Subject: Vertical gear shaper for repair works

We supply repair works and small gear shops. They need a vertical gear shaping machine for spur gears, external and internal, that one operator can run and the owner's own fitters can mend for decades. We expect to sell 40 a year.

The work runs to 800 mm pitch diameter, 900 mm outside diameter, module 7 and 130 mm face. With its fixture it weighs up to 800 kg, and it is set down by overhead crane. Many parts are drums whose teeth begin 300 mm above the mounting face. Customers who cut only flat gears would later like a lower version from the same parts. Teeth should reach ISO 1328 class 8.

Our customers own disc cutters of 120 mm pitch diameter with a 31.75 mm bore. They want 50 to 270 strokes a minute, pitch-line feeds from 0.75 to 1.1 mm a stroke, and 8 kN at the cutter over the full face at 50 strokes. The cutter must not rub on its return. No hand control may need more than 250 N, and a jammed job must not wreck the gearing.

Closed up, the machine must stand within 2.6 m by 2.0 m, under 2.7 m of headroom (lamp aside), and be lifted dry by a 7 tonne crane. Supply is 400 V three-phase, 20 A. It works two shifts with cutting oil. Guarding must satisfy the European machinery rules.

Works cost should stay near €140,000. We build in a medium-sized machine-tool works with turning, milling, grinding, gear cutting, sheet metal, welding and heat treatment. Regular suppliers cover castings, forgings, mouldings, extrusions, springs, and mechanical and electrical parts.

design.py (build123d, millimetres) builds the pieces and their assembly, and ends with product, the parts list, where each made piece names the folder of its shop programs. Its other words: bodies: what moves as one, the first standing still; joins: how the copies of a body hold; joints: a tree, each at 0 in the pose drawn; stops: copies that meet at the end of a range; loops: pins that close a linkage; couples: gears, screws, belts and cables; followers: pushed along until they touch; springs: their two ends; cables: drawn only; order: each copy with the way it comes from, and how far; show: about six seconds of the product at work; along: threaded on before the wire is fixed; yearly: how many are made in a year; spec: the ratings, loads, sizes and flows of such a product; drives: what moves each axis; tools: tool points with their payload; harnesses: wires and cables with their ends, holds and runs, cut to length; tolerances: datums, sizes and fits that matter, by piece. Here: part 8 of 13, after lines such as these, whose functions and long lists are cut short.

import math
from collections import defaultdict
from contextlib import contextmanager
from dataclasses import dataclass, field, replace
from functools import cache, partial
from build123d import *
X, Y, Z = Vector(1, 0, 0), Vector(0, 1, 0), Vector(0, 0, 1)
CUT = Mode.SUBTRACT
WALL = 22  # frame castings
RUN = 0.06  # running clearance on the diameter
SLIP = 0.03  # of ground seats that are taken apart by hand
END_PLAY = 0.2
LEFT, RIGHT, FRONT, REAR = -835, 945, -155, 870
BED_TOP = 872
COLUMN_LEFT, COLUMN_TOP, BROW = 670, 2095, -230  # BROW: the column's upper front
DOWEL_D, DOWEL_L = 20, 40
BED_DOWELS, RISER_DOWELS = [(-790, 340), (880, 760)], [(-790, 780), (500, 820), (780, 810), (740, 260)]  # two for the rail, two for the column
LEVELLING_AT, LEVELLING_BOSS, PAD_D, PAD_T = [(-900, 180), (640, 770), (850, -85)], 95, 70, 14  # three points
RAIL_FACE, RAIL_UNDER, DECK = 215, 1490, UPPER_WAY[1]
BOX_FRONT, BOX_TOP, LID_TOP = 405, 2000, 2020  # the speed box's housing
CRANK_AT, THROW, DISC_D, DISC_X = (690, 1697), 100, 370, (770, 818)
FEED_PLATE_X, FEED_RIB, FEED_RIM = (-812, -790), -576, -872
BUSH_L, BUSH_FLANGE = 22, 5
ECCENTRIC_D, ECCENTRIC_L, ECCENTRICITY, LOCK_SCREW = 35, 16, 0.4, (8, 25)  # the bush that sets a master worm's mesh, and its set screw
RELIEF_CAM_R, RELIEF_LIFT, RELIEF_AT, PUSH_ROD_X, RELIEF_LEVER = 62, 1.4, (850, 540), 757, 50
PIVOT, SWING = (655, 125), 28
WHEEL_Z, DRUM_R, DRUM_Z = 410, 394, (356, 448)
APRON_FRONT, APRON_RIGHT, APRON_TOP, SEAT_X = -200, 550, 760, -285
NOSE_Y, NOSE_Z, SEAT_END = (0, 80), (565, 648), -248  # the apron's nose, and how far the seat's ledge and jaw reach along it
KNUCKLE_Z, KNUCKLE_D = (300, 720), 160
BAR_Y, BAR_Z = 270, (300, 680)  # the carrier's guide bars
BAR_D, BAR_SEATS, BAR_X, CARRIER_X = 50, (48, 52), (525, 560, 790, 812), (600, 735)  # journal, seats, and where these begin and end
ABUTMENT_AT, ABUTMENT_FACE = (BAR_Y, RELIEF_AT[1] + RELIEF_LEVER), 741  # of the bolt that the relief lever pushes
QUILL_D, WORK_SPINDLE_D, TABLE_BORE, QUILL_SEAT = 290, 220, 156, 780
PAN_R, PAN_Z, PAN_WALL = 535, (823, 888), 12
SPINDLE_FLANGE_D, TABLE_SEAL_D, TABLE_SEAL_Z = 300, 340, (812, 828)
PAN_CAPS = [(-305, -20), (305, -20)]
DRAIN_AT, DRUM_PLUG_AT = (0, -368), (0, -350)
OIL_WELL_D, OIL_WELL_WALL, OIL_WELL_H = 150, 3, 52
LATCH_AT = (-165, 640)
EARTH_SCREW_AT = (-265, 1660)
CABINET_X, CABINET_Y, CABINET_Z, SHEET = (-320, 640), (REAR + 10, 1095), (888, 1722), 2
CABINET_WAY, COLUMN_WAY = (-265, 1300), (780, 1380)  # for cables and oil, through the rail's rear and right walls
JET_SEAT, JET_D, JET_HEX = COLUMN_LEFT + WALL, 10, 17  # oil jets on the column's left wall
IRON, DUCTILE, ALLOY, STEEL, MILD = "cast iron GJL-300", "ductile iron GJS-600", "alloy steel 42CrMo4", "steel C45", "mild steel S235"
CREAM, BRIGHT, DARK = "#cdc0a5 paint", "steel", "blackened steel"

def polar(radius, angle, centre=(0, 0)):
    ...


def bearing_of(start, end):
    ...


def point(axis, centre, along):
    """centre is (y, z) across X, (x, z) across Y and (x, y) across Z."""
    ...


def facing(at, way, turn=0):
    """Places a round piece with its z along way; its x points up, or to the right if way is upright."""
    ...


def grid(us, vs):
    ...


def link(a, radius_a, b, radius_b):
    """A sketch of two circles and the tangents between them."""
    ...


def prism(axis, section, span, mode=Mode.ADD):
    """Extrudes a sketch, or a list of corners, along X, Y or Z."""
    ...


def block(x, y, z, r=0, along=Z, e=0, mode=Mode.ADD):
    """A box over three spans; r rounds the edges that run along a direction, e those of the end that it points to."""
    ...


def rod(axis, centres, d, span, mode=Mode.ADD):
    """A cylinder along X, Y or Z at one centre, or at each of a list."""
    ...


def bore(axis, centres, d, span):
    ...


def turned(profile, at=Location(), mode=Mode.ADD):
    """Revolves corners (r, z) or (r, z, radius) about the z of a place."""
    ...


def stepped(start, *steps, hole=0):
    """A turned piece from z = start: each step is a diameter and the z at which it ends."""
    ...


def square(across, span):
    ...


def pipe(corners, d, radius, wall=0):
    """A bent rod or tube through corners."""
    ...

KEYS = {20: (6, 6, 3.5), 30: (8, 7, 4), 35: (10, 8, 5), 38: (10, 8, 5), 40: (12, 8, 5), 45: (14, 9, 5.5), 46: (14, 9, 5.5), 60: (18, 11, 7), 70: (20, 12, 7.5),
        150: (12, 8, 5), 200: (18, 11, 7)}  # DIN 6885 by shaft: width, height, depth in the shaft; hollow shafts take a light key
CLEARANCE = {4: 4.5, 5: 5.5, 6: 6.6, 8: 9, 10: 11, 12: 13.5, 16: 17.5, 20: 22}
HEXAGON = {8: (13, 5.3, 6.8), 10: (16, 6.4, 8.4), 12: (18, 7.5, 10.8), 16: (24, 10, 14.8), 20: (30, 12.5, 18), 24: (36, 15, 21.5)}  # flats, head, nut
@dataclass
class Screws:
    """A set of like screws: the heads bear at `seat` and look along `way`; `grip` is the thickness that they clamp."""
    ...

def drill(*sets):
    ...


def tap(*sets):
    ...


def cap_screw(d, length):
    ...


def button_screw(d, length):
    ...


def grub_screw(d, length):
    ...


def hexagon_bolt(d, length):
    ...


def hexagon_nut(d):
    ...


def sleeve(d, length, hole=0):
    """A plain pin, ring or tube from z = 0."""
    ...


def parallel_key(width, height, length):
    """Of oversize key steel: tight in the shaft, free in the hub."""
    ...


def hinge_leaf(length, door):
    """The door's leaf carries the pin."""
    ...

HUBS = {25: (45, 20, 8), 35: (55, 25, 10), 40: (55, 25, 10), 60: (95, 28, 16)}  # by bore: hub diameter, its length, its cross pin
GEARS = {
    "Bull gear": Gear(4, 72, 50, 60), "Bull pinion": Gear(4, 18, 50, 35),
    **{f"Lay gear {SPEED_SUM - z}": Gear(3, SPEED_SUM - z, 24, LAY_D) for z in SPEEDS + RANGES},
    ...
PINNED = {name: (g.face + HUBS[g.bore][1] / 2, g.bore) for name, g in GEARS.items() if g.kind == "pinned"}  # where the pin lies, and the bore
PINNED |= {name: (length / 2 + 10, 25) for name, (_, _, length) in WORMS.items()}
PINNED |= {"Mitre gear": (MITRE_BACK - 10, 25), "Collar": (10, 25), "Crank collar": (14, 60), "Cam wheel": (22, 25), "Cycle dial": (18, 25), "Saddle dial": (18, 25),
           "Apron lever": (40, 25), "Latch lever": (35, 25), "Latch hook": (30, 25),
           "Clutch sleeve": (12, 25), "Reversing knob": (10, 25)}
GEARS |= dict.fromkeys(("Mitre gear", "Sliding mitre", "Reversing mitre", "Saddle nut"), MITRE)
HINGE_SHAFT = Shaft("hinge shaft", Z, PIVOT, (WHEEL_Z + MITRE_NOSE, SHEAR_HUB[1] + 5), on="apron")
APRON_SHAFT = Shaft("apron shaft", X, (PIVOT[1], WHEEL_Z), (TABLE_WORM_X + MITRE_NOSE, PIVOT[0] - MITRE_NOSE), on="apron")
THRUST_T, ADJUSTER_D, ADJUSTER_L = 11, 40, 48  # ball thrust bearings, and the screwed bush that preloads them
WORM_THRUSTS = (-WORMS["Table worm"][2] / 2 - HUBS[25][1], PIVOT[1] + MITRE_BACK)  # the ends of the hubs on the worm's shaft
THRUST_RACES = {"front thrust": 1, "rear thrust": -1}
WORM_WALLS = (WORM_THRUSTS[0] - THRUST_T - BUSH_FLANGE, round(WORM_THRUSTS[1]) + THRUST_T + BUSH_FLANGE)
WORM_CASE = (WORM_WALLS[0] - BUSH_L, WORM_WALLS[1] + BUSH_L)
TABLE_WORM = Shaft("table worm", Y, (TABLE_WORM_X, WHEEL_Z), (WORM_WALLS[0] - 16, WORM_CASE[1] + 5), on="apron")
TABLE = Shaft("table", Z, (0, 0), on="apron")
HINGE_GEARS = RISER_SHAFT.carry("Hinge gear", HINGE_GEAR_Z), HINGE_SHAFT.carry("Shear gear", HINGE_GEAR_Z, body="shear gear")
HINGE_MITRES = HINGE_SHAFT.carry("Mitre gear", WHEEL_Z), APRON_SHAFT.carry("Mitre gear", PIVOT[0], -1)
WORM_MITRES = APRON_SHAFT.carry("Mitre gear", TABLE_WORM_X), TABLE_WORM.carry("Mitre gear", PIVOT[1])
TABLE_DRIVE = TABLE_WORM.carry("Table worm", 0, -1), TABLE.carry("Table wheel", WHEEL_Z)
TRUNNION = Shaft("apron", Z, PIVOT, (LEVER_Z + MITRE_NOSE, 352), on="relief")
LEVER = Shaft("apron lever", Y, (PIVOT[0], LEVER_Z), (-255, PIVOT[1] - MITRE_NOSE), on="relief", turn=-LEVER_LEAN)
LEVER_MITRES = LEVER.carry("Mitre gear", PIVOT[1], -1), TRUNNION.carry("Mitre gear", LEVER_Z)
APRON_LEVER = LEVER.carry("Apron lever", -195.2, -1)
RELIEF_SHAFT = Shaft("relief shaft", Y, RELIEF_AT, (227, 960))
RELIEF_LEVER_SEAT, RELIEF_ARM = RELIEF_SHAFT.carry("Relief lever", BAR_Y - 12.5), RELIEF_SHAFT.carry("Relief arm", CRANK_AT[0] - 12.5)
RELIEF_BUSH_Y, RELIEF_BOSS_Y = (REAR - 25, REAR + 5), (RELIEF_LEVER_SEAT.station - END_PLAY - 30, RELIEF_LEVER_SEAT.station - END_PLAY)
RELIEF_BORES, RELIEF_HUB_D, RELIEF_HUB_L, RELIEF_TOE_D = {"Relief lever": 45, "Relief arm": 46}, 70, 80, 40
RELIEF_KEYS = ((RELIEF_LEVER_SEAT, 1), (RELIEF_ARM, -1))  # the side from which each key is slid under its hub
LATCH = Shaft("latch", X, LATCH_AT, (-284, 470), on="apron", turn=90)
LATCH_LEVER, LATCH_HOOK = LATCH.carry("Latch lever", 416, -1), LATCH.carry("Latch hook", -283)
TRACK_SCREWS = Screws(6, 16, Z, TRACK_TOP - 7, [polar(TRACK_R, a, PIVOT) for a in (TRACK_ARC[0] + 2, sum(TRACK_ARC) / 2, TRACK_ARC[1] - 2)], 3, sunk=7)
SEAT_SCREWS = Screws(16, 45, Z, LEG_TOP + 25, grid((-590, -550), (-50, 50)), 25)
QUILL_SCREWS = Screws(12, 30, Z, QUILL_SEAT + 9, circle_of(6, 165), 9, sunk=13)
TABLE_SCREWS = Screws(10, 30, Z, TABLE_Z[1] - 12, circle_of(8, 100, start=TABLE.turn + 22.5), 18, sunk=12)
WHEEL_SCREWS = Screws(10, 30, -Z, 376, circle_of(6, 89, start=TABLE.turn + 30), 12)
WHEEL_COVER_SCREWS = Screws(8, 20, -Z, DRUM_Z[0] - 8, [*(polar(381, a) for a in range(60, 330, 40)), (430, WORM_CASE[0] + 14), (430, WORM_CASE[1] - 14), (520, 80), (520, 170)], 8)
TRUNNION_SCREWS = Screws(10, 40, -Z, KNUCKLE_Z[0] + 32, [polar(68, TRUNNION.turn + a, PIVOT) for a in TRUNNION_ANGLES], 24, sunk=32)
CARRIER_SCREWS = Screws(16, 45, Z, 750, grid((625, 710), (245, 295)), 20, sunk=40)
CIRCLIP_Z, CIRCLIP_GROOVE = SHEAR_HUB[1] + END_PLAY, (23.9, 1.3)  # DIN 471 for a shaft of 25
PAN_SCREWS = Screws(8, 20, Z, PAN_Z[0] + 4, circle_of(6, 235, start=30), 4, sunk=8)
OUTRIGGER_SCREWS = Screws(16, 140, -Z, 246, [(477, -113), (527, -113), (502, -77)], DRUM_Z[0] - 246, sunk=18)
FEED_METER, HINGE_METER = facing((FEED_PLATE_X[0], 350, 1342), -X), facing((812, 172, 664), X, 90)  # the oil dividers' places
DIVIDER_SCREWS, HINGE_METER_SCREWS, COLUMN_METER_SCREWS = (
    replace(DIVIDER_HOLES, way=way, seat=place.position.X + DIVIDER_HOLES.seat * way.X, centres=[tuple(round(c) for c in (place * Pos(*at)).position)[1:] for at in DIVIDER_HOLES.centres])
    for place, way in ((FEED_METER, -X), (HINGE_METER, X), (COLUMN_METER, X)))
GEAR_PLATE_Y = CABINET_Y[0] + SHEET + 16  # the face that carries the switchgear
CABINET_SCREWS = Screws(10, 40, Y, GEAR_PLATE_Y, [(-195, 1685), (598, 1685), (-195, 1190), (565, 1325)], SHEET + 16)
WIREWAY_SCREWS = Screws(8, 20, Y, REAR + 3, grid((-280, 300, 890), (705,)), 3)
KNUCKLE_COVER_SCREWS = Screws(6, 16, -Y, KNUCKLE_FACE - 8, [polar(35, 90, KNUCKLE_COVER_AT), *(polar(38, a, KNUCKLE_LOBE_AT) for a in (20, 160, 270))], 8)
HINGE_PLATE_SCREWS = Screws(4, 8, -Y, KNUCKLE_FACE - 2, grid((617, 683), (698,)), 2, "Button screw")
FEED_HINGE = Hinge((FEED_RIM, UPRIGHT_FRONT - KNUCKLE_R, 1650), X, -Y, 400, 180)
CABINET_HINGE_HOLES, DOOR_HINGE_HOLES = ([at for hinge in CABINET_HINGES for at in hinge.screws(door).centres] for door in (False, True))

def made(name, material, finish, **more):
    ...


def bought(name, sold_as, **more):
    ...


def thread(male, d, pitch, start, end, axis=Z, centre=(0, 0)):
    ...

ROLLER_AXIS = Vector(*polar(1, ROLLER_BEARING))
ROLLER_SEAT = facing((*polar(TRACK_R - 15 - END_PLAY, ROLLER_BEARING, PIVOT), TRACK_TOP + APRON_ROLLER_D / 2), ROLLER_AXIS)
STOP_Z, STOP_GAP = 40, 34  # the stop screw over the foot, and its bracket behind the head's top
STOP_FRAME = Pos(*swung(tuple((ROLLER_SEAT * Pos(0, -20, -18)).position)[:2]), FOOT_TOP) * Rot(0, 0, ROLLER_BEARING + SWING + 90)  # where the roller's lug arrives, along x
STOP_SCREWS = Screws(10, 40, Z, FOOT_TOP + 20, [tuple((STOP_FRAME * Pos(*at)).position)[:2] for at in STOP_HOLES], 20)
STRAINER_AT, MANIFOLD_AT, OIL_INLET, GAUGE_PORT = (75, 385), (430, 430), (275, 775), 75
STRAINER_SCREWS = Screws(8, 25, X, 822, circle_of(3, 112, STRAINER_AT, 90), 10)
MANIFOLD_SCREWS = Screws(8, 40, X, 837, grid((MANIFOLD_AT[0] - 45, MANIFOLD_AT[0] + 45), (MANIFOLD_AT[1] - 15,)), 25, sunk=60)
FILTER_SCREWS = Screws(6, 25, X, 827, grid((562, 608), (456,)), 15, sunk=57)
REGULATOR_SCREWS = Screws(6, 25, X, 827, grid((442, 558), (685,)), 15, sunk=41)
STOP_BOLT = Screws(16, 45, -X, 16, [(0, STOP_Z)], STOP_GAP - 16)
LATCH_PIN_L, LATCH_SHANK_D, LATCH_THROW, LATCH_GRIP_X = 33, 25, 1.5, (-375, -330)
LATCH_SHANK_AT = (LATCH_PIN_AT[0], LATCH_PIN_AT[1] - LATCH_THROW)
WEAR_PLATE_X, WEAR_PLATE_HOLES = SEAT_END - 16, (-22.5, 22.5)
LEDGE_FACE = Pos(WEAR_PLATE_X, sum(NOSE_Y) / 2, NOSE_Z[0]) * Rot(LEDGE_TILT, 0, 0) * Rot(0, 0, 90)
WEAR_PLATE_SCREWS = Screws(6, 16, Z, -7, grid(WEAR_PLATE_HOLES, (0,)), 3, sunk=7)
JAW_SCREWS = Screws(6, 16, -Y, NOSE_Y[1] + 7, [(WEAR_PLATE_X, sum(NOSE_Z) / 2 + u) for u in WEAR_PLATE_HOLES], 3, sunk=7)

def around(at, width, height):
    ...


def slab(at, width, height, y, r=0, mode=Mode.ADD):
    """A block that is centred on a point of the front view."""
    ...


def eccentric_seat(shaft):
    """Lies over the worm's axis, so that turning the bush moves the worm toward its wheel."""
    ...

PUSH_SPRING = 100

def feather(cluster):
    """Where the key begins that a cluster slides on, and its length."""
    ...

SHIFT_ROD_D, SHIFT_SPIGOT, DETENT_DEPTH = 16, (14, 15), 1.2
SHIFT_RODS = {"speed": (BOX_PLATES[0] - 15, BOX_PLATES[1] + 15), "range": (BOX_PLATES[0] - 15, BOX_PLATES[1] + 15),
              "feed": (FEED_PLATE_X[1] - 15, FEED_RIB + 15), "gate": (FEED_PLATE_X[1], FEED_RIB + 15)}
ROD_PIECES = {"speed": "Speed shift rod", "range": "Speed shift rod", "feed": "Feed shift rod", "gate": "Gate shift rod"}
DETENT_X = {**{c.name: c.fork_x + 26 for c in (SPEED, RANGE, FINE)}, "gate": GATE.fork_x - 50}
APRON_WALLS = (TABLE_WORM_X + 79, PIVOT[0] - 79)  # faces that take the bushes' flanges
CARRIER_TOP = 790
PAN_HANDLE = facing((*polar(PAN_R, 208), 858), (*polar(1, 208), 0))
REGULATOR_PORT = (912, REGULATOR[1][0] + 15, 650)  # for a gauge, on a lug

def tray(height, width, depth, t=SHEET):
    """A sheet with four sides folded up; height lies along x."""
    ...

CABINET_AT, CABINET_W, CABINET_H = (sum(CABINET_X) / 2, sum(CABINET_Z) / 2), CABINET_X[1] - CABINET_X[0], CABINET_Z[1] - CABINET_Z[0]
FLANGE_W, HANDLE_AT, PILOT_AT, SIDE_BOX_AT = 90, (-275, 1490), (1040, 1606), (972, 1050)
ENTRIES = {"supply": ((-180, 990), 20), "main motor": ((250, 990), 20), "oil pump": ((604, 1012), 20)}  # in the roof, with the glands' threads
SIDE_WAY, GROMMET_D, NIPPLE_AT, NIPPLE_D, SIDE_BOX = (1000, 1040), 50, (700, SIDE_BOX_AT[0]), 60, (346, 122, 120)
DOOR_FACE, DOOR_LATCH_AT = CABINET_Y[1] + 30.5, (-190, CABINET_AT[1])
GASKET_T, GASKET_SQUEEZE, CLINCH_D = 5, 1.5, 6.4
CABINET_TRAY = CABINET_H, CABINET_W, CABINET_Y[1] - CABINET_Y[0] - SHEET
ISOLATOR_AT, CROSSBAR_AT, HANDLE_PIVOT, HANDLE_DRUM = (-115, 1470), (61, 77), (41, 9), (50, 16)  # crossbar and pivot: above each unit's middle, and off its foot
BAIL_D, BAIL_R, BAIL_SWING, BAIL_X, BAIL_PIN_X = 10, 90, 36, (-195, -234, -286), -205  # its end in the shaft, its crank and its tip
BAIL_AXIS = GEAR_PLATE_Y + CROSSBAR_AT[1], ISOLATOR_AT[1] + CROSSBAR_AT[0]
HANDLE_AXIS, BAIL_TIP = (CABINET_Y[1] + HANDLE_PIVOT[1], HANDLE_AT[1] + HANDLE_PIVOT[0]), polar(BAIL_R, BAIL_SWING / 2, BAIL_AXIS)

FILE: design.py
FORK_RISE = 180 - bearing_of(HANDLE_AXIS, BAIL_TIP)  # of the handle's fork when it is off; it falls as far when it is on
BAIL = [(BAIL_X[0], *BAIL_AXIS), (BAIL_X[1], *BAIL_AXIS), (BAIL_X[1], *BAIL_TIP), (BAIL_X[2], *BAIL_TIP)], BAIL_D, 15, 0


def in_cabinet(*places):
    return [(z - CABINET_AT[1], x - CABINET_AT[0]) for x, z in places]


@made("Cabinet", "steel DC01", CREAM)
def make_cabinet():
    side = (CABINET_W / 2 - SHEET, CABINET_W / 2)
    with BuildPart() as cabinet:
        tray(*CABINET_TRAY)
        bore(Z, in_cabinet(*CABINET_SCREWS.centres), CLEARANCE[10], (0, SHEET))
        bore(Z, in_cabinet(CABINET_WAY), GROMMET_D, (0, SHEET))
        bore(Z, in_cabinet(EARTH_SCREW_AT), CLINCH_D, (0, SHEET))
        for (y, z), d in ((PILOT_AT, 30.5), (SIDE_WAY, GROMMET_D), *((at, CLINCH_D) for at in CABINET_HINGE_HOLES)):
            bore(Y, (z - CABINET_AT[1], y - CABINET_Y[0]), d, side)
        for (x, y), d in ENTRIES.values():
            bore(X, (x - CABINET_AT[0], y - CABINET_Y[0]), d + 0.3, (CABINET_H / 2 - SHEET, CABINET_H / 2))
    return cabinet.part


@made("Cabinet front", "steel DC01", CREAM)
def make_cabinet_front():
    with BuildPart() as front:
        block(*around((0, 0), CABINET_H, CABINET_W), (0, SHEET), 3)
        block((12 - CABINET_H / 2, CABINET_H / 2 - 12), (FLANGE_W + 12 - CABINET_W / 2, CABINET_W / 2 - 12), (0, SHEET), 5, mode=CUT)
        bore(Z, in_cabinet(*HANDLE_SCREWS.centres), CLEARANCE[5], (0, SHEET))
        block(*around(*in_cabinet((HANDLE_AT[0], HANDLE_AXIS[1])), *(size + 4 for size in HANDLE_DRUM)), (0, SHEET), 2, mode=CUT)  # under the handle
    return front.part


def corner_bar(depth):
    """Fills the notch between two folded sides, and is seam-welded to both."""
    with BuildPart() as bar:
        square(2 * SHEET, (0, depth))
    return bar.part


@made("Cabinet corner", MILD, CREAM)
def make_cabinet_corner():
    return corner_bar(CABINET_TRAY[2])


@made("Side box corner", MILD, CREAM)
def make_side_box_corner():
    return corner_bar(SIDE_BOX[2])


@made("Cabinet door", "steel DC01", CREAM)
def make_cabinet_door():
    with BuildPart() as door:
        tray(CABINET_H - 8, CABINET_W - FLANGE_W, DOOR_FACE - CABINET_Y[1] - GASKET_T + GASKET_SQUEEZE)
        bore(Z, (0, CABINET_AT[0] + FLANGE_W / 2 - DOOR_LATCH_AT[0]), 20.3, (0, SHEET))
        bore(Y, [(z - CABINET_AT[1], DOOR_FACE - y) for y, z in DOOR_HINGE_HOLES], CLINCH_D, (-CABINET_W / 2, 0))
    return door.part


@bought("Door gasket", "self-adhesive NBR foam strip 10 x 5, 3.4 m", material="foam", finish="black rubber", grams=30)
def make_door_gasket():
    """The door's edge bites into it."""
    height, width, face = CABINET_H, CABINET_W - FLANGE_W, DOOR_FACE - CABINET_Y[1]
    with BuildPart() as gasket:
        block(*around((0, 0), height, width), (face - GASKET_T, face), 3)
        block(*around((0, 0), height - 20, width - 20), (0, face), 2, mode=CUT)
    return gasket.part


@bought("Clinch nut", "CLINCH M5")
def make_clinch_nut():
    with BuildPart() as clinch:
        stepped(-0.9, (CLINCH_D, 0), (8.7, 2), hole=5)
    return clinch.part


DOOR_LATCH = "quarter-turn latch M20 with square insert, friction spring and a cam of 45"


@bought("Latch housing", DOOR_LATCH, material="zinc", finish="chrome", grams=45, threads=[thread(True, 20, 1.5, 0, -28)])
def make_latch_housing():
    with BuildPart() as housing:
        stepped(-32.5, (20, 0), (28, 5), hole=12)
        bore(Z, (0, 0), 16, (-4, 5))
    return housing.part


@bought("Latch insert", DOOR_LATCH, material="zinc", finish="chrome", grams=25, threads=[thread(False, 5, 0.8, -36.5, -22)])
def make_latch_insert():
    with BuildPart() as insert:
        stepped(-32.7, (12 - RUN, -3.9), (15.6, -2))
        square(8, (-36.5, 4))
        bore(Z, (0, 0), 5, (-36.5, -22))
    return insert.part


@bought("Latch cam", DOOR_LATCH, material=MILD, finish="zinc steel", grams=30)
def make_latch_cam():
    with BuildPart() as cam:
        prism(Z, link((0, 0), 10, (0, 36), 9), (-36.7, -32.7))
        chamfer(cam.edges().group_by(Axis.Z)[-1], 2.5)  # draws the door in
        block(*around((0, 0), 8.05, 8.05), (-40, 0), mode=CUT)
    return cam.part


@made("Drawing pocket", "steel DC01", "#8b8d92 paint")
def make_drawing_pocket():
    with BuildPart() as pocket:
        tray(308, 260, 60)
    return pocket.part


@made("Side box", "steel DC01", CREAM)
def make_side_box():
    with BuildPart() as box:
        tray(*SIDE_BOX)
        bore(X, (0, SIDE_BOX[2] / 2), NIPPLE_D - 6, (-SIDE_BOX[0] / 2, SHEET - SIDE_BOX[0] / 2))
    return box.part


@made("Lifting lug", MILD, CREAM)
def make_lifting_lug():
    with BuildPart() as lug:
        prism(Z, [(-52, -40), (0, -40), (58, -26, 12), (58, 26, 12), (0, 40), (-52, 40)], (0, 6))
        bore(Z, (30, 0), 25, (0, 6))
    return lug.part


WIREWAY_X, WIREWAY_BACK, WIREWAY_Z = (-320, 927), 1025, (728, 853)


WIREWAY_GLAND = (60, 960)


@made("Wireway", "steel DC01", CREAM)
def make_wireway():
    (low, top), back = WIREWAY_Z, WIREWAY_BACK
    with BuildPart() as duct:
        prism(X, [(REAR, 690), (REAR + 3, 690), (REAR + 3, low, 3), (back, low, 6), (back, top - 3), (back - 3, top - 3), (back - 3, low + 3, 3), (REAR, low + 3, 6)], WIREWAY_X)
        bore(Z, WIREWAY_GLAND, 20.3, (low, low + 3))
        drill(WIREWAY_SCREWS)
    return duct.part


@made("Wireway top", "steel DC01", CREAM)
def make_wireway_top():
    heights = (WIREWAY_Z[1] - 3, WIREWAY_Z[1])
    with BuildPart() as top:
        block(WIREWAY_X, (REAR, WIREWAY_BACK), heights)
        bore(Z, NIPPLE_AT, NIPPLE_D + 1, heights)
    return top.part


@made("Conduit nipple", MILD, CREAM)
def make_conduit_nipple():
    return sleeve(NIPPLE_D, SIDE_BOX_AT[1] - SIDE_BOX[0] / 2 - WIREWAY_Z[1] + 3, NIPPLE_D - 6)


WIREWAY_END_HOLES = grid((REAR + 20, WIREWAY_BACK - 20), (WIREWAY_Z[0] + 3 + HEXAGON[8][0] / 2, WIREWAY_Z[1] - 3 - HEXAGON[8][0] / 2))


@made("Wireway end", "steel DC01", CREAM)
def make_wireway_end():
    """Screwed to nuts that are welded into the wireway."""
    with BuildPart() as end:
        block((0, 3), (REAR, WIREWAY_BACK), WIREWAY_Z, 6, X)
        bore(X, WIREWAY_END_HOLES, CLEARANCE[8], (0, 3))
    return end.part


HANDLE_SCREWS = Screws(5, 12, -Y, CABINET_Y[1] - SHEET, grid((HANDLE_AT[0],), (HANDLE_AT[1] - 80, HANDLE_AT[1] + 80)), SHEET, "Button screw")


FLANGE_HANDLE = "flange handle for a 30 A isolator, sealed, with detents, padlockable when off"
ISOLATOR = "fused isolator 3-pole 30 A with 16 A fuses, 400 V, worked from the side"


@bought("Isolator handle", FLANGE_HANDLE, material="zinc", finish="chrome", grams=600, threads=[thread(False, 5, 0.8, 0, 14, Z, (x, 0)) for x in (-80, 80)])
def make_isolator_handle():
    d, width = (size + 2 * END_PLAY for size in HANDLE_DRUM)
    with BuildPart() as handle:
        block((-100, 100), (-22, 22), (0, 18), 8, Z, 4)
        block((-40, -16), (width / 2, width / 2 + 4), (10, 48), 6, Y)  # the padlock's eye
        bore(Y, (-28, 36), 8, (0, 22))
        bore(Y, HANDLE_PIVOT, d, (-width / 2, width / 2))
        bore(Y, HANDLE_PIVOT, 8 + RUN, (-18, 18))
        bore(Z, grid((-80, 80), (0,)), 5, (0, 14))
    return handle.part


@bought("Isolator lever", FLANGE_HANDLE, material="zinc", finish="chrome", grams=550)
def make_isolator_lever():
    """Down is off. Its fork reaches through the cabinet's flange, and takes the bail."""
    along = [polar(r, FORK_RISE - 90, HANDLE_PIVOT) for r in (38, 56, 80)]
    across, slot = (-HANDLE_DRUM[1] / 2, HANDLE_DRUM[1] / 2), BAIL_D / 2 + 0.1
    with BuildPart() as lever:
        prism(Y, [(40, 18), (10, 18), (-90, 40), (-90, 52), (40, 42, 10)], across)
        block((-118, -88), (-20, 20), (34, 58), 8, Y)
        bore(Y, (-28, 36), 8, across)
        rod(Y, HANDLE_PIVOT, HANDLE_DRUM[0], across)
        rod(Y, HANDLE_PIVOT, 8, (-17, 17))
        prism(Y, link(HANDLE_PIVOT, 8, along[1], 11), (-3, 3))
        prism(Y, link(along[0], slot, along[2], slot), (-3, 3), CUT)
    return lever.part


@made("Isolator bail", MILD, "zinc steel")
def make_isolator_bail():
    """A crank from the isolator's shaft to the handle's fork."""
    with BuildPart() as bail:
        pipe(*BAIL)
        bore(Y, (BAIL_PIN_X, BAIL_AXIS[1]), 4, (BAIL_AXIS[0] - BAIL_D, BAIL_AXIS[0] + BAIL_D))
    return bail.part


@bought("Pilot lamp", "pilot lamp 30 mm, 24 V", material="PC", finish="chrome", grams=60, threads=[thread(True, 30, 1.5, 0, -13)])
def make_pilot_lamp():
    with BuildPart() as lamp:
        turned([(0, -13), (15, -13), (15, 0), (21, 0), (21, 10), (15, 12), (15, 32, 12), (0, 32)])
    return lamp.part


# Switchgear on the cabinet's plate: height, width and places (x, z)
SWITCHGEAR = {"Transformer": (280, 236, [(112, 1455)]), "Isolator": (280, 135, [ISOLATOR_AT]), "Starter": (160, 105, grid((170, 30, -110), (1130,))),
              "Relay": (76, 68, [*grid((480, 405, 330), (1335,)), *grid((552, 478, 404, 330), (1182,)), (405, 1500)]), "Timer": (70, 90, grid((535, 425), (1078,))),
              "Control fuse": (26, 90, [(110, 1655)]), "Earth bar": (12, 60, [(-10, 1665)]), "Terminal row": (16, 740, [(190, 963)])}
DUCTS = {"Tall duct": (660, [(262, 1360, 0)]), "Short duct": (410, [(607, 1235, 0), (35, 1258, 90)]), "Relay duct": (304, [(435, 1420, 90), (435, 1258, 90)]),
         "Long duct": (830, [(208, 1005, 90), (208, 921, 90)])}  # length, and places with their turn
ROW_DEPTH, ROW_WAYS = 64, 50
SWITCHGEAR_SCREWS = Screws(5, 8, Y, GEAR_PLATE_Y + 3, [(x, z + side * (h / 2 + 7)) for h, _, places in SWITCHGEAR.values() for x, z in places for side in (-1, 1)]
                           + [polar(side * (length / 2 - 30), 90 - turn, (x, z)) for length, places in DUCTS.values() for x, z, turn in places for side in (-1, 1)], 3, "Button screw")


@made("Switchgear plate", MILD, "#e4dccb paint")
def make_switchgear_plate():
    with BuildPart() as plate:
        block((-212, 626), (GEAR_PLATE_Y - 4, GEAR_PLATE_Y), (902, 1700), 5, Y)
        drill(CABINET_SCREWS)
        tap(SWITCHGEAR_SCREWS)
    return plate.part


@made("Plate spacer", MILD, "zinc steel")
def make_plate_spacer():
    return sleeve(22, 12, 12)


def device_body(name, depth, poles=0):
    """A case on a foot with two screw holes, with a row of terminals at each end."""
    height, width, _ = SWITCHGEAR[name]
    block(*around((0, 0), height + 26, min(width, 60)), (0, 3), 3)
    block(*around((0, 0), height, width), (0, depth), 3)
    bore(Z, grid((-height / 2 - 7, height / 2 + 7), (0,)), CLEARANCE[5], (0, 3))
    if poles:
        with Locations((0, 0, depth)), GridLocations(height, width / poles, 2, poles):
            Box(min(32, height / 2), width / poles - 3, 24, mode=CUT)


@bought("Transformer", "control transformer 400 V to 24 V, 750 VA, enclosed", material=MILD, finish="#98a1ad paint", grams=17000)
def make_transformer():
    with BuildPart() as transformer:
        device_body("Transformer", 165)
        block((118, 140), (-121, 121), (3, 168), 2)
        block((-130, 130), (-140, 126), (0, 3), 10)  # its back plate
        bore(Z, grid((-100, 100), (-130,)), 8, (0, 3))
        prism(Y, [(-140, 60), (-140, 165), (-95, 165)], (-120, 120), CUT)
    return transformer.part


@bought("Isolator", ISOLATOR, material="bakelite", finish="black plastic", grams=2200)
def make_isolator():
    with BuildPart() as isolator:
        device_body("Isolator", 14)
        for x in ((30, 140), (-140, -100)):
            block(x, (-66, 66), (14, 70), 3)
        block((CROSSBAR_AT[0] - 13, CROSSBAR_AT[0] + 13), (-66, 66), (60, CROSSBAR_AT[1] + 13), 4, Y)
        block((CROSSBAR_AT[0] - 15, CROSSBAR_AT[0] + 15), (-58, 58), (CROSSBAR_AT[1] - 14, CROSSBAR_AT[1] + 14), mode=CUT)
        bore(Y, CROSSBAR_AT, 12 + RUN, (-66, 66))
        rod(X, grid((-45, 0, 45), (48,)), 21, (-100, 30))
        with Locations((0, 0, 70)), GridLocations(280, 45, 2, 3):
            Box(40, 24, 40, mode=CUT)
    return isolator.part


@bought("Isolator crossbar", ISOLATOR, material="PA66 GF30", finish="#8a4a58 plastic", grams=90)
def make_isolator_crossbar():
    """Carries the three blades; the socket at its end takes the bail, and a screw through both."""
    floor, pin_at = BAIL_X[0] - ISOLATOR_AT[0], BAIL_PIN_X - ISOLATOR_AT[0]
    with BuildPart() as crossbar:
        slab(CROSSBAR_AT, 22, 14, (END_PLAY - 58, 58 - END_PLAY), 3)
        rod(Y, CROSSBAR_AT, 12, (-72, 72))
        slab(CROSSBAR_AT, 22, 24, (floor - 20, -67), 5)
        bore(Y, CROSSBAR_AT, BAIL_D + RUN, (floor - 20, floor + 1))
        bore(Z, (CROSSBAR_AT[0], pin_at), 4.2, (CROSSBAR_AT[1] - 12, CROSSBAR_AT[1] + 12))
    return crossbar.part


@bought("Starter", "contactor with overload relay, 3-pole 25 A, coil 24 V", material="PA6", finish="#dedbd2 plastic", grams=1100)
def make_starter():
    with BuildPart() as starter:
        device_body("Starter", 80, 3)
        block((-15, 55), (-46, 46), (80, 115), 3)
        block((12, 26), (-16, 16), (112, 115), mode=CUT)
    return starter.part


@bought("Relay", "control relay 4-pole 10 A, coil 24 V", material="PA6", finish="black plastic", grams=450)
def make_relay():
    with BuildPart() as relay:
        device_body("Relay", 80, 4)
        block((-14, 14), (-30, 30), (80, 95), 2)
    return relay.part


@bought("Timer", "timing relay 0.2 to 60 s, coil 24 V", material="PA6", finish="black plastic", grams=600)
def make_timer():
    with BuildPart() as timer:
        device_body("Timer", 100, 4)
        stepped(100, (26, 114))
    return timer.part


@bought("Control fuse", "fuse holder with a 6 A fuse", material="bakelite", finish="black plastic", grams=80)
def make_control_fuse():
    with BuildPart() as fuse:
        device_body("Control fuse", 24)
        rod(Y, (0, 28), 14, (-28, 28))
    return fuse.part


@bought("Terminal row", "terminal strip 50-way, 600 V 25 A", material="PA6", finish="white plastic", grams=900)
def make_terminal_row():
    with BuildPart() as row:
        device_body("Terminal row", ROW_DEPTH, ROW_WAYS)
    return row.part


@bought("Earth bar", "earth bar 4-way, brass", material="brass", finish="brass", grams=90)
def make_earth_bar():
    with BuildPart() as bar:
        device_body("Earth bar", 14)
    return bar.part

DUCT_EXITS = []  # where the wiring leaves a duct, whose fingers are broken out there


def wiring_duct(name):
    length = DUCTS[name][0]
    with BuildPart() as duct:
        block(*around((0, 0), length, 38), (0, 70))
        block(*around((0, 0), length, 34), (3, 68), mode=CUT)
        with Locations((0, 0, 38)), GridLocations(20, 1, length // 20 - 1, 1):
            Box(7, 40, 48, mode=CUT)
        exits = [Plane(place).to_local_coords(Vector(at)) for place in PLACES[name] for at in DUCT_EXITS]
        if gaps := sorted({round(along) for along, across, _ in exits if abs(across) < 1 and abs(along) < length / 2}):
            with Locations(*[(along, 0, 38) for along in gaps]):
                Box(28, 40, 48, mode=CUT)
        for d, span in ((6.5, (0, 3)), (12, (60, 70))):
            bore(Z, grid((30 - length / 2, length / 2 - 30), (0,)), d, span)
    return duct.part


for duct, (duct_length, _) in DUCTS.items():
    bought(duct, f"slotted wiring duct 38 x 70 with lid, {duct_length} long", material="PVC", finish="#858b92 plastic", grams=round(0.5 * duct_length))(partial(wiring_duct, duct))


# ---------------------------------------------------------------- Assembly, in the fitter's order
PLACES, BODIES, JOINS, ORDER = defaultdict(list), defaultdict(list, frame=[]), [], []
OPEN_STEPS = [ORDER]
FEATHERS, FORKS, BALLS = {}, {}, {}  # each cluster's key, fork and detent ball
FAR = 2600  # a move that takes anything clear of the machine


def moves(way, place=Location()):
    """A way out, as moves: a vector is a move, a dict a place that the piece's origin goes to."""
    at, path = place.position, []
    for leg in way if isinstance(way, list) else [way]:
        move = Vector(*(leg.get(name, now) - now for name, now in zip("xyz", at))) if isinstance(leg, dict) else leg
        at += move
        if move.length > 0.01:
            path.append([round(c, 3) for c in move])
    return {"path": path}


def copy_of(name, place, body):
    PLACES[name].append(place)
    BODIES[body].append(f"{name}-{len(PLACES[name])}")
    return BODIES[body][-1]


def put(name, way=None, place=Location(), body="frame", **joins):
    """One step of the order. joins: the kind of join, and the copy or copies that it is made with."""
    copy = copy_of(name, place, body)
    OPEN_STEPS[-1].append({"put": [copy], **({} if way is None else moves(way, place))})
    for kind, others in joins.items():
        JOINS.extend([copy, other, kind] for other in ([others] if isinstance(others, str) else others))
    return copy


def put_all(name, way, places, body="frame"):
    copies = [copy_of(name, place, body) for place in places]
    OPEN_STEPS[-1].append({"put": copies, **moves(way)})
    return copies


def put_unit(way, place, bodies):
    """The fixed and the moving part of a bought unit, each with its body."""
    OPEN_STEPS[-1].append({"put": [copy_of(name, place, body) for name, body in bodies.items()], **moves(way)})


@contextmanager
def group(name, way):
    """What is built aside, and then put as one."""
    OPEN_STEPS.append([])
    yield
    steps = OPEN_STEPS.pop()
    OPEN_STEPS[-1] += [{"group": name, "steps": steps}, {"put": ["@" + name], **moves(way)}]


def standard(name, sold_as, maker, *sizes, **more):
    bought(name, sold_as, **more)(partial(maker, *sizes))
    return name


def screw_piece(head, d, length):
    norm, maker = {"Cap screw": ("ISO4762", cap_screw), "Button screw": ("ISO7380", button_screw), "Bolt": ("ISO4017", hexagon_bolt)}[head]
    return standard(f"{head} M{d}x{length}", f"{norm} M{d}x{length}", maker, d, length, **({"finish": "zinc steel"} if head == "Button screw" else {}))


def set_screw(d, length):
    return standard(f"Set screw M{d}x{length}", f"ISO4026 M{d}x{length}", grub_screw, d, length)


def nut(d):
    return standard(f"Nut M{d}", f"ISO4032 M{d}", hexagon_nut, d)


def dowel(d, length):
    return standard(f"Pin {d}x{length}", f"ISO2338 {d}x{length}", sleeve, d, length)


ROLL_PIN = standard("Roll pin 8x32", "slotted spring pin ISO 8752 8x32", sleeve, 8, 32, 5, material="spring steel", finish=DARK, grams=8)


def dowels(places, face, pressed_in, d=DOWEL_D, length=DOWEL_L, body="frame"):
    """Upright, half in the piece under a joint face."""
    for at in places:
        put(dowel(d, length), UP, Pos(*at, face - length / 2), body, press=pressed_in)


def screw(s, body="frame", then=()):
    """A set of screws; then is the rest of their way out, where they lie inside."""
    name, places = screw_piece(s.head, s.d, s.length), [facing(point(s.axis, c, s.seat), s.way) for c in s.centres]
    way = [s.way * (s.length + s.sunk + 1), *then]
    return [put(name, way, place, body) for place in places] if then else put_all(name, way, places, body)


def fasten(name, way, screws, place=Location(), body="frame", then=()):
    copy = put(name, way, place, body)
    screw(screws, body, then)
    return copy


def notice_plate(way, screws, body="frame"):
    first, second = (point(screws.axis, at, screws.seat) - screws.way * screws.grip for at in screws.centres)
    fasten("Notice plate", way, screws, Plane((first + second) / 2, (second - first).cross(screws.way), screws.way).location, body)


def bush(shaft, face, way, housing, then=(), body="frame", size=25):
    """A flanged bush, pressed in from the side `way` of the face at that station."""
    out = shaft.axis * way
    return put(f"Bush {size}", [out * (BUSH_L + 1 if size == 25 else 41), *then], facing(point(shaft.axis, shaft.centre, face), out), body, press=housing)


def eccentric(shaft, face, side, body, then):
    """A master worm's eccentric goes in from the rear of that face, and its set screw from that side."""
    flange, (_, length) = point(Y, eccentric_seat(shaft), face), LOCK_SCREW
    put("Worm eccentric", [Y * (ECCENTRIC_L + 1), *then], facing(flange, Y), body)
    put(set_screw(*LOCK_SCREW), side * FAR, facing(flange - Y * ECCENTRIC_L / 2 + side * ((ECCENTRIC_D - SLIP) / 2 + length), side), body)


def key(place, d, length, shaft, body, then=(), slid=None, size=None):
    """Pressed into its seat, or slid into an open one."""
    width, height, depth = size or KEYS[d]
    name = standard(f"Key {width}x{height}x{length}", f"parallel key DIN 6885 A {width}x{height}x{length}", parallel_key, width, height, length,
                    material=STEEL, finish=BRIGHT, grams=round(width * height * length * 0.0075))
    return put(name, [slid or Plane(place).x_dir * (depth + 1), *then], place * Pos(d / 2 - depth, 0, 0), body, press=[] if slid else shaft)


def lay(name, shaft, way=None):
    return put(name, way, shaft.at(shaft.span[0]), shaft.body)


def seat(s, way, **joins):
    s.copy = put(s.piece, way, s.place, s.body, **joins)
    return s.copy


def pin(s, shaft, then=(), side=1):
    """The cross pin through a seated piece and its shaft."""
    height, hole = PINNED[s.piece]
    length, _, d = HUBS[hole]
    out = Plane(s.place).x_dir * side
    return put(dowel(d, length), [out * (length + 1), *then], facing((s.place * Pos(0, 0, height)).position - out * length / 2, out), s.shaft.body, press=[s.copy, shaft])


def pinned(s, shaft, way, then=(), side=1):
    seat(s, way)
    pin(s, shaft, then, side)


def in_mesh(name, pair, way):
    """Two mitres go in together, before their shafts."""
    with group(name, way):
        seat(pair[0], None)
        seat(pair[1], Plane(pair[1].place).z_dir * 300)


def slide_on(cluster, shaft, way):
    start, length = feather(cluster)
    FEATHERS[cluster.name] = key(cluster.shaft.at(start), GEARS[cluster.seats[0].piece].bore, length, shaft, cluster.shaft.body)
    with group(cluster.name + " cluster", way):
        slider = seat(cluster.seats[0], None)
        for ring in cluster.seats[1:]:
            seat(ring, X * 300, press=slider)


def fork_place(cluster):
    return toward(cluster.rod, cluster.shaft.centre, cluster.fork_x)


def fit_fork(piece, cluster, way):
    FORKS[cluster.name] = put(piece, way and Plane(fork_place(cluster)).x_dir * way, fork_place(cluster), cluster.name + " fork")


def fit_rod(cluster, way, housing, then=()):
    """The rod goes through the fork, and the detent is screwed in against it."""
    shift_rod_copy = put(ROD_PIECES[cluster.name], way, on_side(cluster.rod, SHIFT_RODS[cluster.name][0]), press=housing)
    inward, centre = Plane(fork_place(cluster)).y_dir, point(X, cluster.rod, DETENT_X[cluster.name])
    nose, ball = (facing(centre - inward * (SHIFT_ROD_D / 2 + off), inward) for off in (0.5, 3 - DETENT_DEPTH))
    parts = [copy_of("Detent", nose, cluster.name + " fork"), copy_of("Detent ball", ball, cluster.name + " ball")]
    OPEN_STEPS[-1].append({"put": parts, **moves([inward * -26, *(then or [inward * -400])])})
    BALLS[cluster.name] = parts[1], ball, shift_rod_copy


def hang(hinge, body):
    """A hinge on a door that is in its place."""
    sold_as = f"continuous hinge 56 x 2.5, {hinge.length} long"
    leaves = [copy_of(standard(f"{part} leaf {hinge.length}", sold_as, hinge_leaf, hinge.length, moving, material=MILD, finish=CREAM, grams=round(0.9 * hinge.length)),
                      hinge.place(moving), on) for part, moving, on in (("Frame", False, "frame"), ("Door", True, body))]
    OPEN_STEPS[-1].append({"put": leaves, **moves([hinge.out * 8, -X * 400] if hinge is FEED_HINGE else hinge.out * 400)})
    screw(hinge.screws(False))
    screw(hinge.screws(True), body)


def sensor(wall, proud, side=1):
    """Screwed through a wall until its face stands proud of the place, and locked there; side -1 fits it from behind, through the feed rib."""
    out = Plane(wall).z_dir * FAR * side
    put("Sensor", out, wall * Pos(0, 0, proud))
    put("Sensor nut", out, wall if side > 0 else wall * Pos(0, 0, -BUSH_L - 4))


def magnet(door, place):
    put("Door magnet", Plane(place).z_dir * -300, place, door, glue=door.capitalize() + "-1")


def on_side(at, x=RIGHT, turn=0):
    return facing((x, *at), X, turn)


def on_front(at, y, turn=0):
    return facing((at[0], y, at[1]), -Y, turn)


def on_rear(at, y, turn=0):
    return facing((at[0], y, at[1]), Y, turn)


def toward(a, b, x):
    """About X at a, with the piece's x pointing to b."""
    return on_side(a, x, bearing_of(a, b) - 90)


UP, DOWN, OUT_LEFT, OUT_RIGHT, OUT_FRONT, OUT_REAR = Z * FAR, -Z * FAR, -X * FAR, X * FAR, -Y * FAR, Y * FAR

# Where cables and hoses are tied: the place, the way that its face looks, the way of the bundle, and the mount's way out
INNER_REAR, INNER_RIGHT = REAR - WALL, RIGHT - WALL
BY_SIDE_DOOR, BY_LEFT_FLOOR, BY_MID_FLOOR = [dict(y=700, z=650), OUT_RIGHT], [dict(x=-680, y=680), DOWN], [dict(y=760), dict(x=0), DOWN]
TIES = {
    "Bed": {"bed roof": ((850, 770, BED_TOP - 1.5 * WALL), -Z, Y, BY_SIDE_DOOR), "bed oil": ((812, 618, 700), X, Z, [OUT_RIGHT]),
            "solenoid lead": ((INNER_RIGHT, 600, 742), -X, Z, BY_SIDE_DOOR),
            **{f"apron hose {k + 1}": ((812, 130, 570 - 36 * k), X, Y, [OUT_RIGHT]) for k in range(2)}},
    "Rail": {
        "rail way": ((-400, INNER_REAR, 1300), -Y, X, BY_MID_FLOOR), "counter": ((-700, INNER_REAR, 1480), -Y, Z, BY_LEFT_FLOOR),
        "rib rear": ((FEED_RIB, 580, 1180), -X, Y, BY_LEFT_FLOOR), "rib front": ((FEED_RIB, 380, 1180), -X, Y, BY_LEFT_FLOOR),
        "drips": ((FEED_PLATE_X[1] + WALL, 600, 1400), X, Z, BY_LEFT_FLOOR), "oil right": ((520, INNER_REAR, 1400), -Y, X, BY_MID_FLOOR),
        "oil middle": ((-60, INNER_REAR, 1400), -Y, X, BY_MID_FLOOR), "oil left": ((LEFT + WALL, 720, 1178), X, Y, BY_LEFT_FLOOR),
        "deck": ((-660, 450, DECK - WALL), -Z, Y, BY_LEFT_FLOOR), "window": ((130, 577, 1318), Z, Y, [OUT_FRONT]), "hose hanger": ((-170, 400, RAIL_UNDER), -Z, X, []),
        "rail rear": ((150, REAR, 1940), Y, Z, []), "ram loop": ((20, BOX_FRONT, 1935), -Y, X, [UP]), "ram feed": ((-330, 360, DECK - WALL), -Z, X, [dict(y=520), UP]),
        "rail front": ((-660, RAIL_FACE + WALL, 1640), Y, Z, BY_LEFT_FLOOR)},
    "Column": {
        "column foot": ((INNER_RIGHT, 630, 1260), -X, Z, [dict(z=1700), OUT_RIGHT]), "index roof": ((900, 400, 1494), Z, Y, [dict(y=600), OUT_RIGHT]),
        "crank door": ((COLUMN_LEFT + WALL, 772, 1600), X, Z, [OUT_RIGHT]), "dial": ((INNER_RIGHT, -70, 1400), -X, Z, [DOWN]),
        **{name: ((JET_SEAT, y, z), X, along, [dict(z=1600), dict(y=600), OUT_RIGHT] if y < 450 else [dict(y=600), dict(z=1600 if z < 1600 else 1850), OUT_RIGHT]) for name, (y, z, along) in {
            "meter feed": (560, 1500, Z), "cam jet": (630, 1850, Z), "mitre jet": (515, 1885, Z), "sector jet": (385, 1775, Y), "sector jet 2": (215, 1790, Y),
            "low jets": (400, 1600, Y), "low jets 2": (230, 1560, Y)}.items()}},
    "Cabinet": {"cabinet left": ((CABINET_X[0] + SHEET, 990, 1150), X, Z, [dict(y=1050), X * 100, OUT_REAR]),
                "cabinet right": ((CABINET_X[1] - SHEET, 1050, 1300), -X, Z, [OUT_REAR])},
    "Switchgear plate": {"pilot lead": ((470, GEAR_PLATE_Y, 1615), Y, X, [])},
    "Tall duct": {"tall duct": ((262, GEAR_PLATE_Y + 70, 1350), Y, Z, [])},
    "Long duct": {"duct left": ((-190, GEAR_PLATE_Y + 70, 1005), Y, X, []), "duct right": ((572, GEAR_PLATE_Y + 70, 1005), Y, X, [])},
}
MOUNTS, GLANDS = {}, {}  # by name: the copy and its place


def tie_mounts(piece):
    """Stuck to the plastic ducts; on oily iron and steel they hold by a magnet."""
    kind, join = ("Tie mount", "glue") if piece.endswith("duct") else ("Magnet mount", "magnet")
    for name, (at, out, along, way) in TIES[piece].items():
        place = Plane(at, along, out)
        MOUNTS[name] = put(kind, [out * 30, *(way or [out * FAR])], place.location, **{join: piece + "-1"}), place


def gland(name, d, place, sheet=0, then=()):
    """In a tapped hole, or with a lock nut behind a sheet."""
    out = Plane(place).z_dir * (25 if then else FAR)
    GLANDS[name] = put(f"Gland M{d}", [out, *then], place), Plane(place)
    if sheet:
        put(f"Lock nut M{d}", [-out, *then], place * Pos(0, 0, -sheet - 3))


# The bed, with the apron's track and seat
put("Bed")
tie_mounts("Bed")
put_all("Levelling pad", DOWN, [Pos(*at, 0) for at in LEVELLING_AT])
for at, out in zip(LEVELLING_AT, ([dict(z=400), OUT_FRONT], [dict(z=400), OUT_REAR], [Z * 280, Y * 120, OUT_RIGHT])):
    put(set_screw(24, 110), out, Pos(*at, PAD_T - 3 + 110))
    put(nut(24), out, Pos(*at, LEVELLING_BOSS))
dowels(BED_DOWELS, BED_TOP, "Bed-1")
fasten("Track", UP, TRACK_SCREWS)
with group("apron seat", UP):
    put("Apron seat")
    LATCH_PIN = put("Latch pin", OUT_RIGHT, on_side(LATCH_SHANK_AT, SEAT_X))
    put(set_screw(*LOCK_SCREW), UP, Pos(sum(LATCH_GRIP_X) / 2, *LATCH_SHANK_AT) * Pos(0, 0, (LATCH_SHANK_D - SLIP) / 2 + LOCK_SCREW[1]))
    put("Wear plate", UP, LEDGE_FACE)
    put_all(screw_piece("Cap screw", 6, 16), Plane(LEDGE_FACE).z_dir * 24, [LEDGE_FACE * Pos(*at, WEAR_PLATE_SCREWS.seat) for at in WEAR_PLATE_SCREWS.centres])
    JAW_PLATE = fasten("Wear plate", OUT_RIGHT, JAW_SCREWS, on_front((WEAR_PLATE_X, sum(NOSE_Z) / 2), NOSE_Y[1]))
screw(SEAT_SCREWS)
with group("apron and carrier", [-Y * 215, Z * 1, OUT_FRONT]):
    put("Carrier", body="relief")
    bush(LEVER, -190, -1, "Carrier-1", body="relief")
    for z, (x, out) in grid(BAR_Z, list(zip(CARRIER_X, (OUT_LEFT, OUT_RIGHT)))):
        put("Carrier bush", out, facing((x, BAR_Y, z), -out), "relief", press="Carrier-1")
    with group("apron", [Z * 500]):
        put("Apron", body="apron")
        eccentric(TABLE_WORM, WORM_WALLS[0], -Z, "apron", [DOWN])
        for shaft, face, way in ((APRON_SHAFT, APRON_WALLS[0], -1), (APRON_SHAFT, APRON_WALLS[1], 1), (HINGE_SHAFT, WHEEL_Z + 79, -1)):
            bush(shaft, face, way, "Apron-1", [DOWN], "apron")
        bush(HINGE_SHAFT, CARRIER_TOP, 1, put("Hinge sleeve", UP, Pos(*PIVOT, KNUCKLE_Z[1]), "apron", press="Apron-1"), body="apron")
        with group("hinge shaft", DOWN):
            pinned(HINGE_MITRES[0], lay("Hinge shaft", HINGE_SHAFT), DOWN)
        seat(HINGE_MITRES[1], [-Z * 1, DOWN])
        in_mesh("worm mitres", WORM_MITRES, DOWN)
        lay("Apron shaft", APRON_SHAFT, OUT_RIGHT)
        seat(TABLE_DRIVE[0], DOWN)
        for (race, way), hub in zip(THRUST_RACES.items(), WORM_THRUSTS):
            put_unit(DOWN, TABLE_WORM.at(hub - way * THRUST_T, way), {"Thrust housing washer": "apron", "Thrust shaft washer": race})
        lay("Table worm shaft", TABLE_WORM, OUT_REAR)
        put("Worm adjuster", OUT_REAR, on_rear(TABLE_WORM.centre, WORM_THRUSTS[1] + THRUST_T), "apron")
        put("Worm lock nut", OUT_REAR, on_rear(TABLE_WORM.centre, WORM_CASE[1]), "apron")
        for s, shaft in ((HINGE_MITRES[1], "Apron shaft-1"), (WORM_MITRES[0], "Apron shaft-1"), (WORM_MITRES[1], "Table worm shaft-1"), (TABLE_DRIVE[0], "Table worm shaft-1")):
            pin(s, shaft, [DOWN], -1)
        fasten("Quill", UP, QUILL_SCREWS, body="apron")
        put("Thrust ring", UP, Pos(0, 0, QUILL_SEAT + 22), "apron")
        seat(TABLE_DRIVE[1], [-X * 11, DOWN])
        with group("work spindle", UP):
            key(TABLE.at(394), 200, 50, put("Work spindle", None, TABLE.at(0), "table"), "table")
            put("Drip sleeve", DOWN, TABLE.at(WHEEL_COVER_SCREWS.seat + OIL_WELL_H + 3), "table", press="Work spindle-1")
        fasten("Wheel clamp ring", DOWN, WHEEL_SCREWS, TABLE.at(0), "table")
        with group("wheel cover", DOWN):
            put("Oil well tube", UP, Pos(0, 0, WHEEL_COVER_SCREWS.seat), "apron", weld=put("Wheel cover", body="apron"))
            put("Oil plug", DOWN, facing((*DRUM_PLUG_AT, WHEEL_COVER_SCREWS.seat), -Z), "apron")
        screw(WHEEL_COVER_SCREWS, "apron")
        fasten("Trunnion", DOWN, TRUNNION_SCREWS, TRUNNION.at(TRUNNION.span[0]), "apron")
        notice_plate(OUT_FRONT, HINGE_PLATE_SCREWS, "apron")
        fasten("Knuckle cover", OUT_FRONT, KNUCKLE_COVER_SCREWS, body="apron")
        fasten("Outrigger", DOWN, OUTRIGGER_SCREWS, body="apron")
        with group("apron roller", DOWN):
            roller = put("Apron roller", None, ROLLER_SEAT * Pos(0, 0, END_PLAY), "apron roller")
            put("Needle bearing", ROLLER_AXIS * 60, ROLLER_SEAT * Pos(0, 0, 5), "apron roller", press=roller)
        put("Apron roller pin", ROLLER_AXIS * 600, ROLLER_SEAT, "apron", press="Outrigger-1")
    fasten("Carrier cap", UP, CARRIER_SCREWS, body="relief")
    seat(HINGE_GEARS[1], UP)
    put("Shaft circlip", UP, HINGE_SHAFT.at(CIRCLIP_Z), HINGE_SHAFT.body, snap="Hinge shaft-1")
    pinned(LEVER_MITRES[1], "Trunnion-1", DOWN, [OUT_RIGHT])
    seat(LEVER_MITRES[0], DOWN)
    pin(LEVER_MITRES[0], lay("Lever shaft", LEVER, OUT_FRONT), [DOWN], -1)
    put("Relief spring", [-X * 61, OUT_REAR], on_side((BAR_Y, 490), 560))
for bar in put_all("Guide bar", OUT_RIGHT, [on_side((BAR_Y, z), BAR_X[0]) for z in BAR_Z]):
    JOINS.append([bar, "Bed-1", "press"])
with group("apron stop", [Z * 15, OUT_FRONT]):
    put("Stop bracket", None, STOP_FRAME)
    put(nut(16), UP, STOP_FRAME * facing((STOP_GAP, 0, STOP_Z), -X))
    APRON_STOP = put(screw_piece(STOP_BOLT.head, STOP_BOLT.d, STOP_BOLT.length), Plane(STOP_FRAME).x_dir * -200, STOP_FRAME * facing((STOP_BOLT.seat, 0, STOP_Z), -X))
screw(STOP_SCREWS, then=[Z * 50, OUT_FRONT])
pinned(APRON_LEVER, "Lever shaft-1", OUT_FRONT, [OUT_FRONT], -1)
seat(LATCH_LEVER, OUT_FRONT)
seat(LATCH_HOOK, [-Z * 20, OUT_FRONT])
ORDER[-1]["turn"] = {"at": [0, *LATCH_AT], "axis": [1, 0, 0], "angle": -45}  # it is swung onto its pin
lay("Latch rod", LATCH, OUT_LEFT)
for s in (LATCH_LEVER, LATCH_HOOK):
    pin(s, "Latch rod-1", [OUT_FRONT])

# Pan and table
put("Pan stay", UP, Pos(*DRAIN_AT, 453), "apron")
with group("pan", UP):
    put("Table seal", DOWN, Pos(0, 0, TABLE_SEAL_Z[0]), "apron", press=put("Pan", body="apron"))
screw(PAN_SCREWS, "apron")
for at in PAN_CAPS:
    put("Pan cap", UP, Pos(*at, PAN_Z[0] + PAN_WALL + 8), "apron", press="Pan-1")
put("Pan handle", Plane(PAN_HANDLE).z_dir * 600, PAN_HANDLE, "apron")
fasten("Table", UP, TABLE_SCREWS, TABLE.at(0), "table")

# Relief gear in the bed
put(nut(20), OUT_RIGHT, on_side(ABUTMENT_AT, ABUTMENT_FACE), "relief")
ABUTMENT = put("Bolt M20x100", OUT_RIGHT, on_side(ABUTMENT_AT, RELIEF_AT[0] - RELIEF_TOE_D / 2 - HEXAGON[20][1]), "relief")
put("Rod bush", [Y * 31, OUT_RIGHT], on_rear(RELIEF_AT, RELIEF_BOSS_Y[0]), press="Bed-1")
for s in (RELIEF_LEVER_SEAT, RELIEF_ARM):
    seat(s, [dict(y=min(s.station, 640)), OUT_RIGHT])
put("Relief shaft", OUT_REAR, RELIEF_SHAFT.at(RELIEF_SHAFT.span[0]), RELIEF_SHAFT.body, press=[RELIEF_LEVER_SEAT.copy, RELIEF_ARM.copy])
put("Rod bush", OUT_REAR, on_rear(RELIEF_AT, RELIEF_BUSH_Y[0]), press="Bed-1")
for s, side in RELIEF_KEYS:
    d, (_, height, depth) = RELIEF_BORES[s.piece], KEYS[RELIEF_BORES[s.piece]]
    key(s.place * Pos(0, 0, side), d, RELIEF_HUB_L, "Relief shaft-1", s.body, [Z * 30, OUT_RIGHT], slid=Y * side * (RELIEF_HUB_L + 1))
    put(set_screw(*LOCK_SCREW), [Z * 30, OUT_RIGHT], s.place * facing((d / 2 - depth + height + LOCK_SCREW[1], 0, RELIEF_HUB_L - 25), X), s.body)
put("Push rod", UP, Pos(PUSH_ROD_X, CRANK_AT[0], RELIEF_AT[1] + 15), "push rod")
PUSH_COLLAR = Pos(PUSH_ROD_X, CRANK_AT[0], BED_TOP + PUSH_SPRING)
put("Push rod spring", UP, PUSH_COLLAR * Pos(0, 0, -PUSH_SPRING))
collar = put("Collar", UP, PUSH_COLLAR, "push rod")
put(dowel(8, 45), OUT_RIGHT, PUSH_COLLAR * facing((-22.5, 0, 10), X), "push rod", press=[collar, "Push rod-1"])
fasten("Oil strainer", OUT_RIGHT, STRAINER_SCREWS, on_side(STRAINER_AT, 812), then=[OUT_RIGHT])
with group("oil manifold", OUT_RIGHT):
    put("Oil manifold", None, on_side(MANIFOLD_AT, 812))
    put("Oil gauge", UP, Pos(812 + GAUGE_PORT, MANIFOLD_AT[0], MANIFOLD_AT[1] + 35))
screw(MANIFOLD_SCREWS, then=[OUT_RIGHT])
fasten("Line filter", OUT_RIGHT, FILTER_SCREWS, then=[OUT_RIGHT])
fasten("Oil regulator", OUT_RIGHT, REGULATOR_SCREWS, then=[OUT_RIGHT])
put("Oil gauge", [Y * 13, OUT_RIGHT], Plane(REGULATOR_PORT, X, Y).location)
HINGE_DIVIDER = put("Oil divider", [X * 20, -Z * 30, OUT_RIGHT], HINGE_METER)
screw(HINGE_METER_SCREWS, then=[OUT_RIGHT])
